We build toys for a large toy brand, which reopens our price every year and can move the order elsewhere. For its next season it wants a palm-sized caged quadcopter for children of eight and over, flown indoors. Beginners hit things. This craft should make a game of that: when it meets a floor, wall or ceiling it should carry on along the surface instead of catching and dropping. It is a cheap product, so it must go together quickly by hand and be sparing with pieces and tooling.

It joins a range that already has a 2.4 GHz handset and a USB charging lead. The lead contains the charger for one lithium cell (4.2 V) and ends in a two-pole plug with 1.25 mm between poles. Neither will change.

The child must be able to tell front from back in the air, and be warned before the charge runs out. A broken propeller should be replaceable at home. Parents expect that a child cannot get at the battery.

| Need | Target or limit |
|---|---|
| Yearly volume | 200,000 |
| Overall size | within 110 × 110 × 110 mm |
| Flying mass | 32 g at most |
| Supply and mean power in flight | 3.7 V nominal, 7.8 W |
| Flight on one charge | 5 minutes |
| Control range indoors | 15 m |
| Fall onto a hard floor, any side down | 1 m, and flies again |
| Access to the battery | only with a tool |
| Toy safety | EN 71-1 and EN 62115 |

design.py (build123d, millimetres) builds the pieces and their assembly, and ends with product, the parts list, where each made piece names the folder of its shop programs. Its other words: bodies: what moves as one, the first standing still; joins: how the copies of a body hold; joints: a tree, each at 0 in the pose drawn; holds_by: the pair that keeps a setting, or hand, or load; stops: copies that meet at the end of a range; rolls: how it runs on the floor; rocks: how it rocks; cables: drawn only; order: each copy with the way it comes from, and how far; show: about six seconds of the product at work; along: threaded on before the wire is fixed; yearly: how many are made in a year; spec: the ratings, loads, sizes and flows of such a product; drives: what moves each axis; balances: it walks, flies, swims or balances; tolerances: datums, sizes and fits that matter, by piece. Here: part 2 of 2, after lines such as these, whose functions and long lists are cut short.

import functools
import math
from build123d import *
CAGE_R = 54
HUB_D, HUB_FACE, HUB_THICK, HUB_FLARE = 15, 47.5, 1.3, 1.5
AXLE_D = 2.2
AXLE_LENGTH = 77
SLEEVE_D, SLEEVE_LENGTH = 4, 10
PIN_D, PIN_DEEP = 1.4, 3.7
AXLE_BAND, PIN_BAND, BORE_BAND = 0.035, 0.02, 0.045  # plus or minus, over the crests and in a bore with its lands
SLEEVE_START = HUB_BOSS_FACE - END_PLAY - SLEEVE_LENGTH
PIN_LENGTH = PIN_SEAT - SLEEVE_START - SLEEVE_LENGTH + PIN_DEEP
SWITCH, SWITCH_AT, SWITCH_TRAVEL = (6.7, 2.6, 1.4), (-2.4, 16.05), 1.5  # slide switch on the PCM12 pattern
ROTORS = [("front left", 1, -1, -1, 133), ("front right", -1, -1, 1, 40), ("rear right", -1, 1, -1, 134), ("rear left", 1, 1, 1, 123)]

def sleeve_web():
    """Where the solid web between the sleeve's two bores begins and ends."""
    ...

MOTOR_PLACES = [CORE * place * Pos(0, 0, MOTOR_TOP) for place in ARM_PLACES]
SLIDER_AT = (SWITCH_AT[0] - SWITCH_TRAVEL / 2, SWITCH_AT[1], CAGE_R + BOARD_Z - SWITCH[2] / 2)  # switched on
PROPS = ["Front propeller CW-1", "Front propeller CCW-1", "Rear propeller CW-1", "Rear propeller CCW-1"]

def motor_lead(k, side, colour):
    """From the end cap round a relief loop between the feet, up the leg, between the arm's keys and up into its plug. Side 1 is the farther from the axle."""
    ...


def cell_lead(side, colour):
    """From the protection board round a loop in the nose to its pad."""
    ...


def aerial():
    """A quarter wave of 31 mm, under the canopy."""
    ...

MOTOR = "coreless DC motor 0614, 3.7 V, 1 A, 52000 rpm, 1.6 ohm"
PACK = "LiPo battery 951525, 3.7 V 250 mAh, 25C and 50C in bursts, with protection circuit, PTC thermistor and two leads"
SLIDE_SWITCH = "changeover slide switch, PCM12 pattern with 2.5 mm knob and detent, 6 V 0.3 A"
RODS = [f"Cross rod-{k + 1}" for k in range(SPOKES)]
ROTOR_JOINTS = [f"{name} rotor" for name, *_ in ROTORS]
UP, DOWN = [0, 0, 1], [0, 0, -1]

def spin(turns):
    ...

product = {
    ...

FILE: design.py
    "pieces": {
        "Upper shell": {"folder": "upper_shell", "material": "ABS", "finish": "#3c3c3c plastic"},
        "Lower shell": {"folder": "lower_shell", "material": "ABS", "finish": "#3c3c3c plastic"},
        "Cage wheel": {"folder": "cage_wheel", "material": "PA6", "finish": "#4a4a4a plastic"},
        "Cross rod": {"folder": "cross_rod", "material": "PA6", "finish": "#505050 plastic"},
        "Axle": {"folder": "axle", "material": "stainless steel 420", "finish": "stainless steel"},
        "Axle sleeve": {"folder": "axle_sleeve", "material": "acetal (POM)", "finish": "#303030 plastic"},
        "Hub pin": {"folder": "hub_pin", "material": "cold-heading steel C10C", "finish": "blackened steel"},
        "Front propeller CW": {"folder": "propeller_cw", "material": "PA6", "finish": "#858585 plastic"},
        "Front propeller CCW": {"folder": "propeller_ccw", "material": "PA6", "finish": "#858585 plastic"},
        "Rear propeller CW": {"folder": "propeller_cw", "material": "PA6", "finish": "#343434 plastic"},
        "Rear propeller CCW": {"folder": "propeller_ccw", "material": "PA6", "finish": "#343434 plastic"},
        "Control board": {"folder": "control_board", "material": "FR4", "finish": "green"},
        "Foam pad": {"folder": "foam_pad", "material": "foam", "finish": "black foam"},
        # Two motors are brushed for clockwise running and two for anticlockwise; they stand under one name
        "Motor can": {"bought": MOTOR, "material": "steel", "finish": "chrome", "grams": 1.25},
        "Motor end cap": {"bought": MOTOR, "material": "PA6", "finish": "white plastic", "grams": 0.1},
        "Motor shaft": {"bought": MOTOR, "material": "steel", "finish": "stainless steel", "grams": 0.08},
        "Motor winding": {"bought": MOTOR, "material": "copper", "finish": "copper", "grams": 0.3},
        # Each motor comes with its plug crimped on; the contacts of plug and socket aren't drawn
        "Motor plug": {"bought": "Pico-EZmate plug connector 78172-0002, two poles, 2.5 A", "finish": "black plastic", "grams": 0.02},
        "Motor socket": {"bought": "Pico-EZmate socket connector 78171-0002, two poles, 2.5 A", "finish": "white plastic", "grams": 0.03},
        "Battery": {"bought": PACK, "finish": "aluminium", "grams": 6.7},
        "Charging socket": {"bought": "PicoBlade socket connector 53048-0210, two poles, 1 A", "finish": "white plastic", "grams": 0.08},
        "Switch body": {"bought": SLIDE_SWITCH, "finish": "stainless steel", "grams": 0.08},
        "Switch slider": {"bought": SLIDE_SWITCH, "finish": "black plastic", "grams": 0.01},
        "Board screw": {"bought": "TAPPING 1.4x4"},
        "Shell screw": {"bought": "TAPPING 1.4x4"},
    },
    "tolerances": {
        "Axle": {"features": [{"at": [AXLE_D / 2, 0, s * (SLEEVE_START + AXLE_LENGTH / 2) / 2], "size": [-AXLE_BAND, AXLE_BAND]} for s in (1, -1)]},
        "Axle sleeve": {"features": [{"at": [0, 0, z], "size": [-BORE_BAND, BORE_BAND]} for z in (sleeve_web()[0] / 2, SLEEVE_LENGTH - PIN_DEEP / 2)]},
        "Hub pin": {"features": [{"at": [PIN_D / 2, 0, PIN_DEEP / 2 - PIN_LENGTH], "size": [-PIN_BAND, PIN_BAND]}]},
    },
    "bodies": {
        "core": ["Upper shell-1"],
        "cage": ["Cage wheel-1", "Cage wheel-2", *RODS],
        **{joint: [f"Motor shaft-{k + 1}", f"Motor winding-{k + 1}", PROPS[k]] for k, joint in enumerate(ROTOR_JOINTS)},
        "slider": ["Switch slider-1"],
    },
    "joins": [
        *[[rod, f"Cage wheel-{k}", "snap"] for rod in RODS for k in (1, 2)],
        *[[f"Axle sleeve-{k}", "Axle-1", "press"] for k in (1, 2)],
        *[[f"Hub pin-{k}", f"Axle sleeve-{k}", "press"] for k in (1, 2)],
        *[[f"Motor can-{k + 1}", shell, "press"] for k in range(4) for shell in ("Upper shell-1", "Lower shell-1")],
        *[[prop, f"Motor shaft-{k + 1}", "press"] for k, prop in enumerate(PROPS)],
        ["Switch body-1", "Control board-1", "solder"],
        ["Charging socket-1", "Control board-1", "solder"],
        *[[f"Motor socket-{k + 1}", "Control board-1", "solder"] for k in range(4)],
        *[[f"Motor plug-{k + 1}", f"Motor socket-{k + 1}", "press"] for k in range(4)],
        *[[f"Foam pad-{k}", "Battery-1", "glue"] for k in (1, 2)],
    ],
    "joints": [
        {"name": "cage", "type": "hinge", "on": "core", "moves": "cage", "at": [0, 0, CAGE_R], "axis": [1, 0, 0]},
        *[{"name": joint, "type": "hinge", "on": "core", "moves": joint, "at": list(place.position), "axis": UP} for joint, place in zip(ROTOR_JOINTS, MOTOR_PLACES)],
        {"name": "power switch", "type": "slide", "on": "core", "moves": "slider", "at": list(SLIDER_AT), "axis": [1, 0, 0], "range": [0, SWITCH_TRAVEL],
         "holds_by": ["Switch slider-1", "Switch body-1"]},
    ],
    "stops": [{"joint": "power switch", "at": at, "between": ["Switch slider-1", "Switch body-1"]} for at in (0, SWITCH_TRAVEL)],
    # Direct drive. Hover takes 29000 rpm and 0.37 mN m; full throttle gives 34000 rpm and 1.3 to 1.4 times the weight in thrust.
    "drives": [{"joint": joint, "by": [f"Motor can-{k + 1}", f"Motor shaft-{k + 1}"], "rated": 0.0005, "peak": 0.0014, "speed": 34000 * 6, "brake": False}
               for k, joint in enumerate(ROTOR_JOINTS)],
    "balances": True,
    "rolls": {"along": [0, -1, 0], "wheels": [["cage", "Cage wheel-1"], ["cage", "Cage wheel-2"]]},
    # Rails
    #   VBAT, 3.7 V, 2.6 A in hover, 3.5 A at full throttle, 9 A for a tenth of a second if all four motors start at once (the cell gives 6 A, and 12 A in bursts):
    #     from the cell's protection circuit, which cuts a short, by two soldered leads to J1 and the board's inner planes.
    #   +3V0, 3.0 V, 45 mA: from VBAT through the slide switch SW1 and the regulator U4; processor U1, gyro and accelerometer U2, radio U3, lamps.
    #   CHARGE, 4.2 V, 0.2 A for an hour and a quarter: from the set's USB charging lead, which holds the charger, through socket J2, the 0.5 A fuse F1 and SW1 to VBAT, only while SW1 is off.
    # Motors, 1 A each and 2.3 A stalled: plus lead on VBAT, minus lead on its MOSFET, with a flywheel diode and a shunt; both leads run in the motor's arm to its plug.
    #   front left M1, Q1, R13; front right M2, Q2, R14; rear right M3, Q3, R15; rear left M4, Q4, R16.
    #   When a shunt shows pulses of over 1.5 A for a tenth of a second, U1 narrows them to a mean of 1 A.
    # Stop: U1 cuts all four motors at zero throttle, on loss of signal, and when such pulses last for 0.3 s (a blocked propeller).
    #   SW1 cuts +3V0, and the gate pull-downs then hold all four MOSFETs off. The motors have no brakes or encoders.
    "cables": [*[motor_lead(k, side, colour) for k, (_, _, _, hand, _) in enumerate(ROTORS) for side, colour in zip((1, -1), ("red", "blue") if hand < 0 else ("white", "black"))],
               cell_lead(1, "red"), cell_lead(-1, "black"), aerial()],
    "order": [
        {"put": ["Upper shell-1"]},
        {"group": "board", "steps": [
            {"put": ["Control board-1"]},
            {"put": ["Switch body-1", "Switch slider-1"], "from": DOWN, "travel": 5},
            {"put": ["Charging socket-1", *[f"Motor socket-{k}" for k in (1, 2, 3, 4)]], "from": DOWN, "travel": 5}]},
        # the cell's leads are soldered to the board on the bench; the cell then stands on end over the nose until the axle is in
        {"put": ["@board"], "from": DOWN, "travel": 15},
        {"put": ["Board screw-1", "Board screw-2"], "from": DOWN, "travel": 15},
        *[{"put": [f"Motor can-{k}", f"Motor end cap-{k}", f"Motor shaft-{k}", f"Motor winding-{k}"], "from": DOWN, "travel": 20} for k in (1, 2, 3, 4)],
        # each motor's leads are pressed in between the keys of its arm, and plugged in
        {"put": [f"Motor plug-{k}" for k in (1, 2, 3, 4)], "from": DOWN, "travel": 10},
        {"put": ["Axle-1"], "from": DOWN, "travel": 15},
        {"group": "pack", "steps": [{"put": ["Battery-1"]}, {"put": ["Foam pad-1", "Foam pad-2"], "from": UP, "travel": 5}]},
        {"put": ["@pack"], "from": DOWN, "travel": 15},
        {"put": ["Lower shell-1"], "from": DOWN, "travel": 15},
        {"put": ["Shell screw-1", "Shell screw-2", "Shell screw-3"], "from": DOWN, "travel": 15},
        {"put": PROPS, "from": UP, "travel": 10},
        {"put": ["Axle sleeve-1"], "from": [1, 0, 0], "travel": 12},
        {"put": ["Axle sleeve-2"], "from": [-1, 0, 0], "travel": 12},
        {"put": ["Cage wheel-1"], "from": [1, 0, 0], "travel": 30},
        # each rod is held by its collar as it snaps in
        {"put": RODS, "from": [-1, 0, 0], "travel": 10},
        {"put": ["Cage wheel-2"], "from": [-1, 0, 0], "travel": 30},
        {"put": ["Hub pin-1"], "from": [1, 0, 0], "travel": 10},
        {"put": ["Hub pin-2"], "from": [-1, 0, 0], "travel": 10},
    ],
    "rocks": {"axis": [1, 0, 0], "centre": [0, 0, CAGE_R], "range": [-25, 25]},
    "show": [
        {"move": spin(2), "seconds": 0.8, "steady": True},
        {"move": {**spin(4), "rock": 22}, "seconds": 0.6, "steady": True},
        {"move": {**spin(10), "roll": 170}, "seconds": 1.7, "steady": True},
        {"move": {**spin(13), "rock": -22}, "seconds": 0.8, "steady": True},
        {"move": {**spin(19), "roll": 0}, "seconds": 1.7, "steady": True},
        {"move": {**spin(21), "rock": 0}, "seconds": 0.6, "steady": True},
    ],
    "spec": {"size": [2 * HUB_FACE, 2 * CAGE_R, 2 * CAGE_R], "grams": 31, "volts": 3.7, "watts": 9.6, "run_hours": 0.086},
}
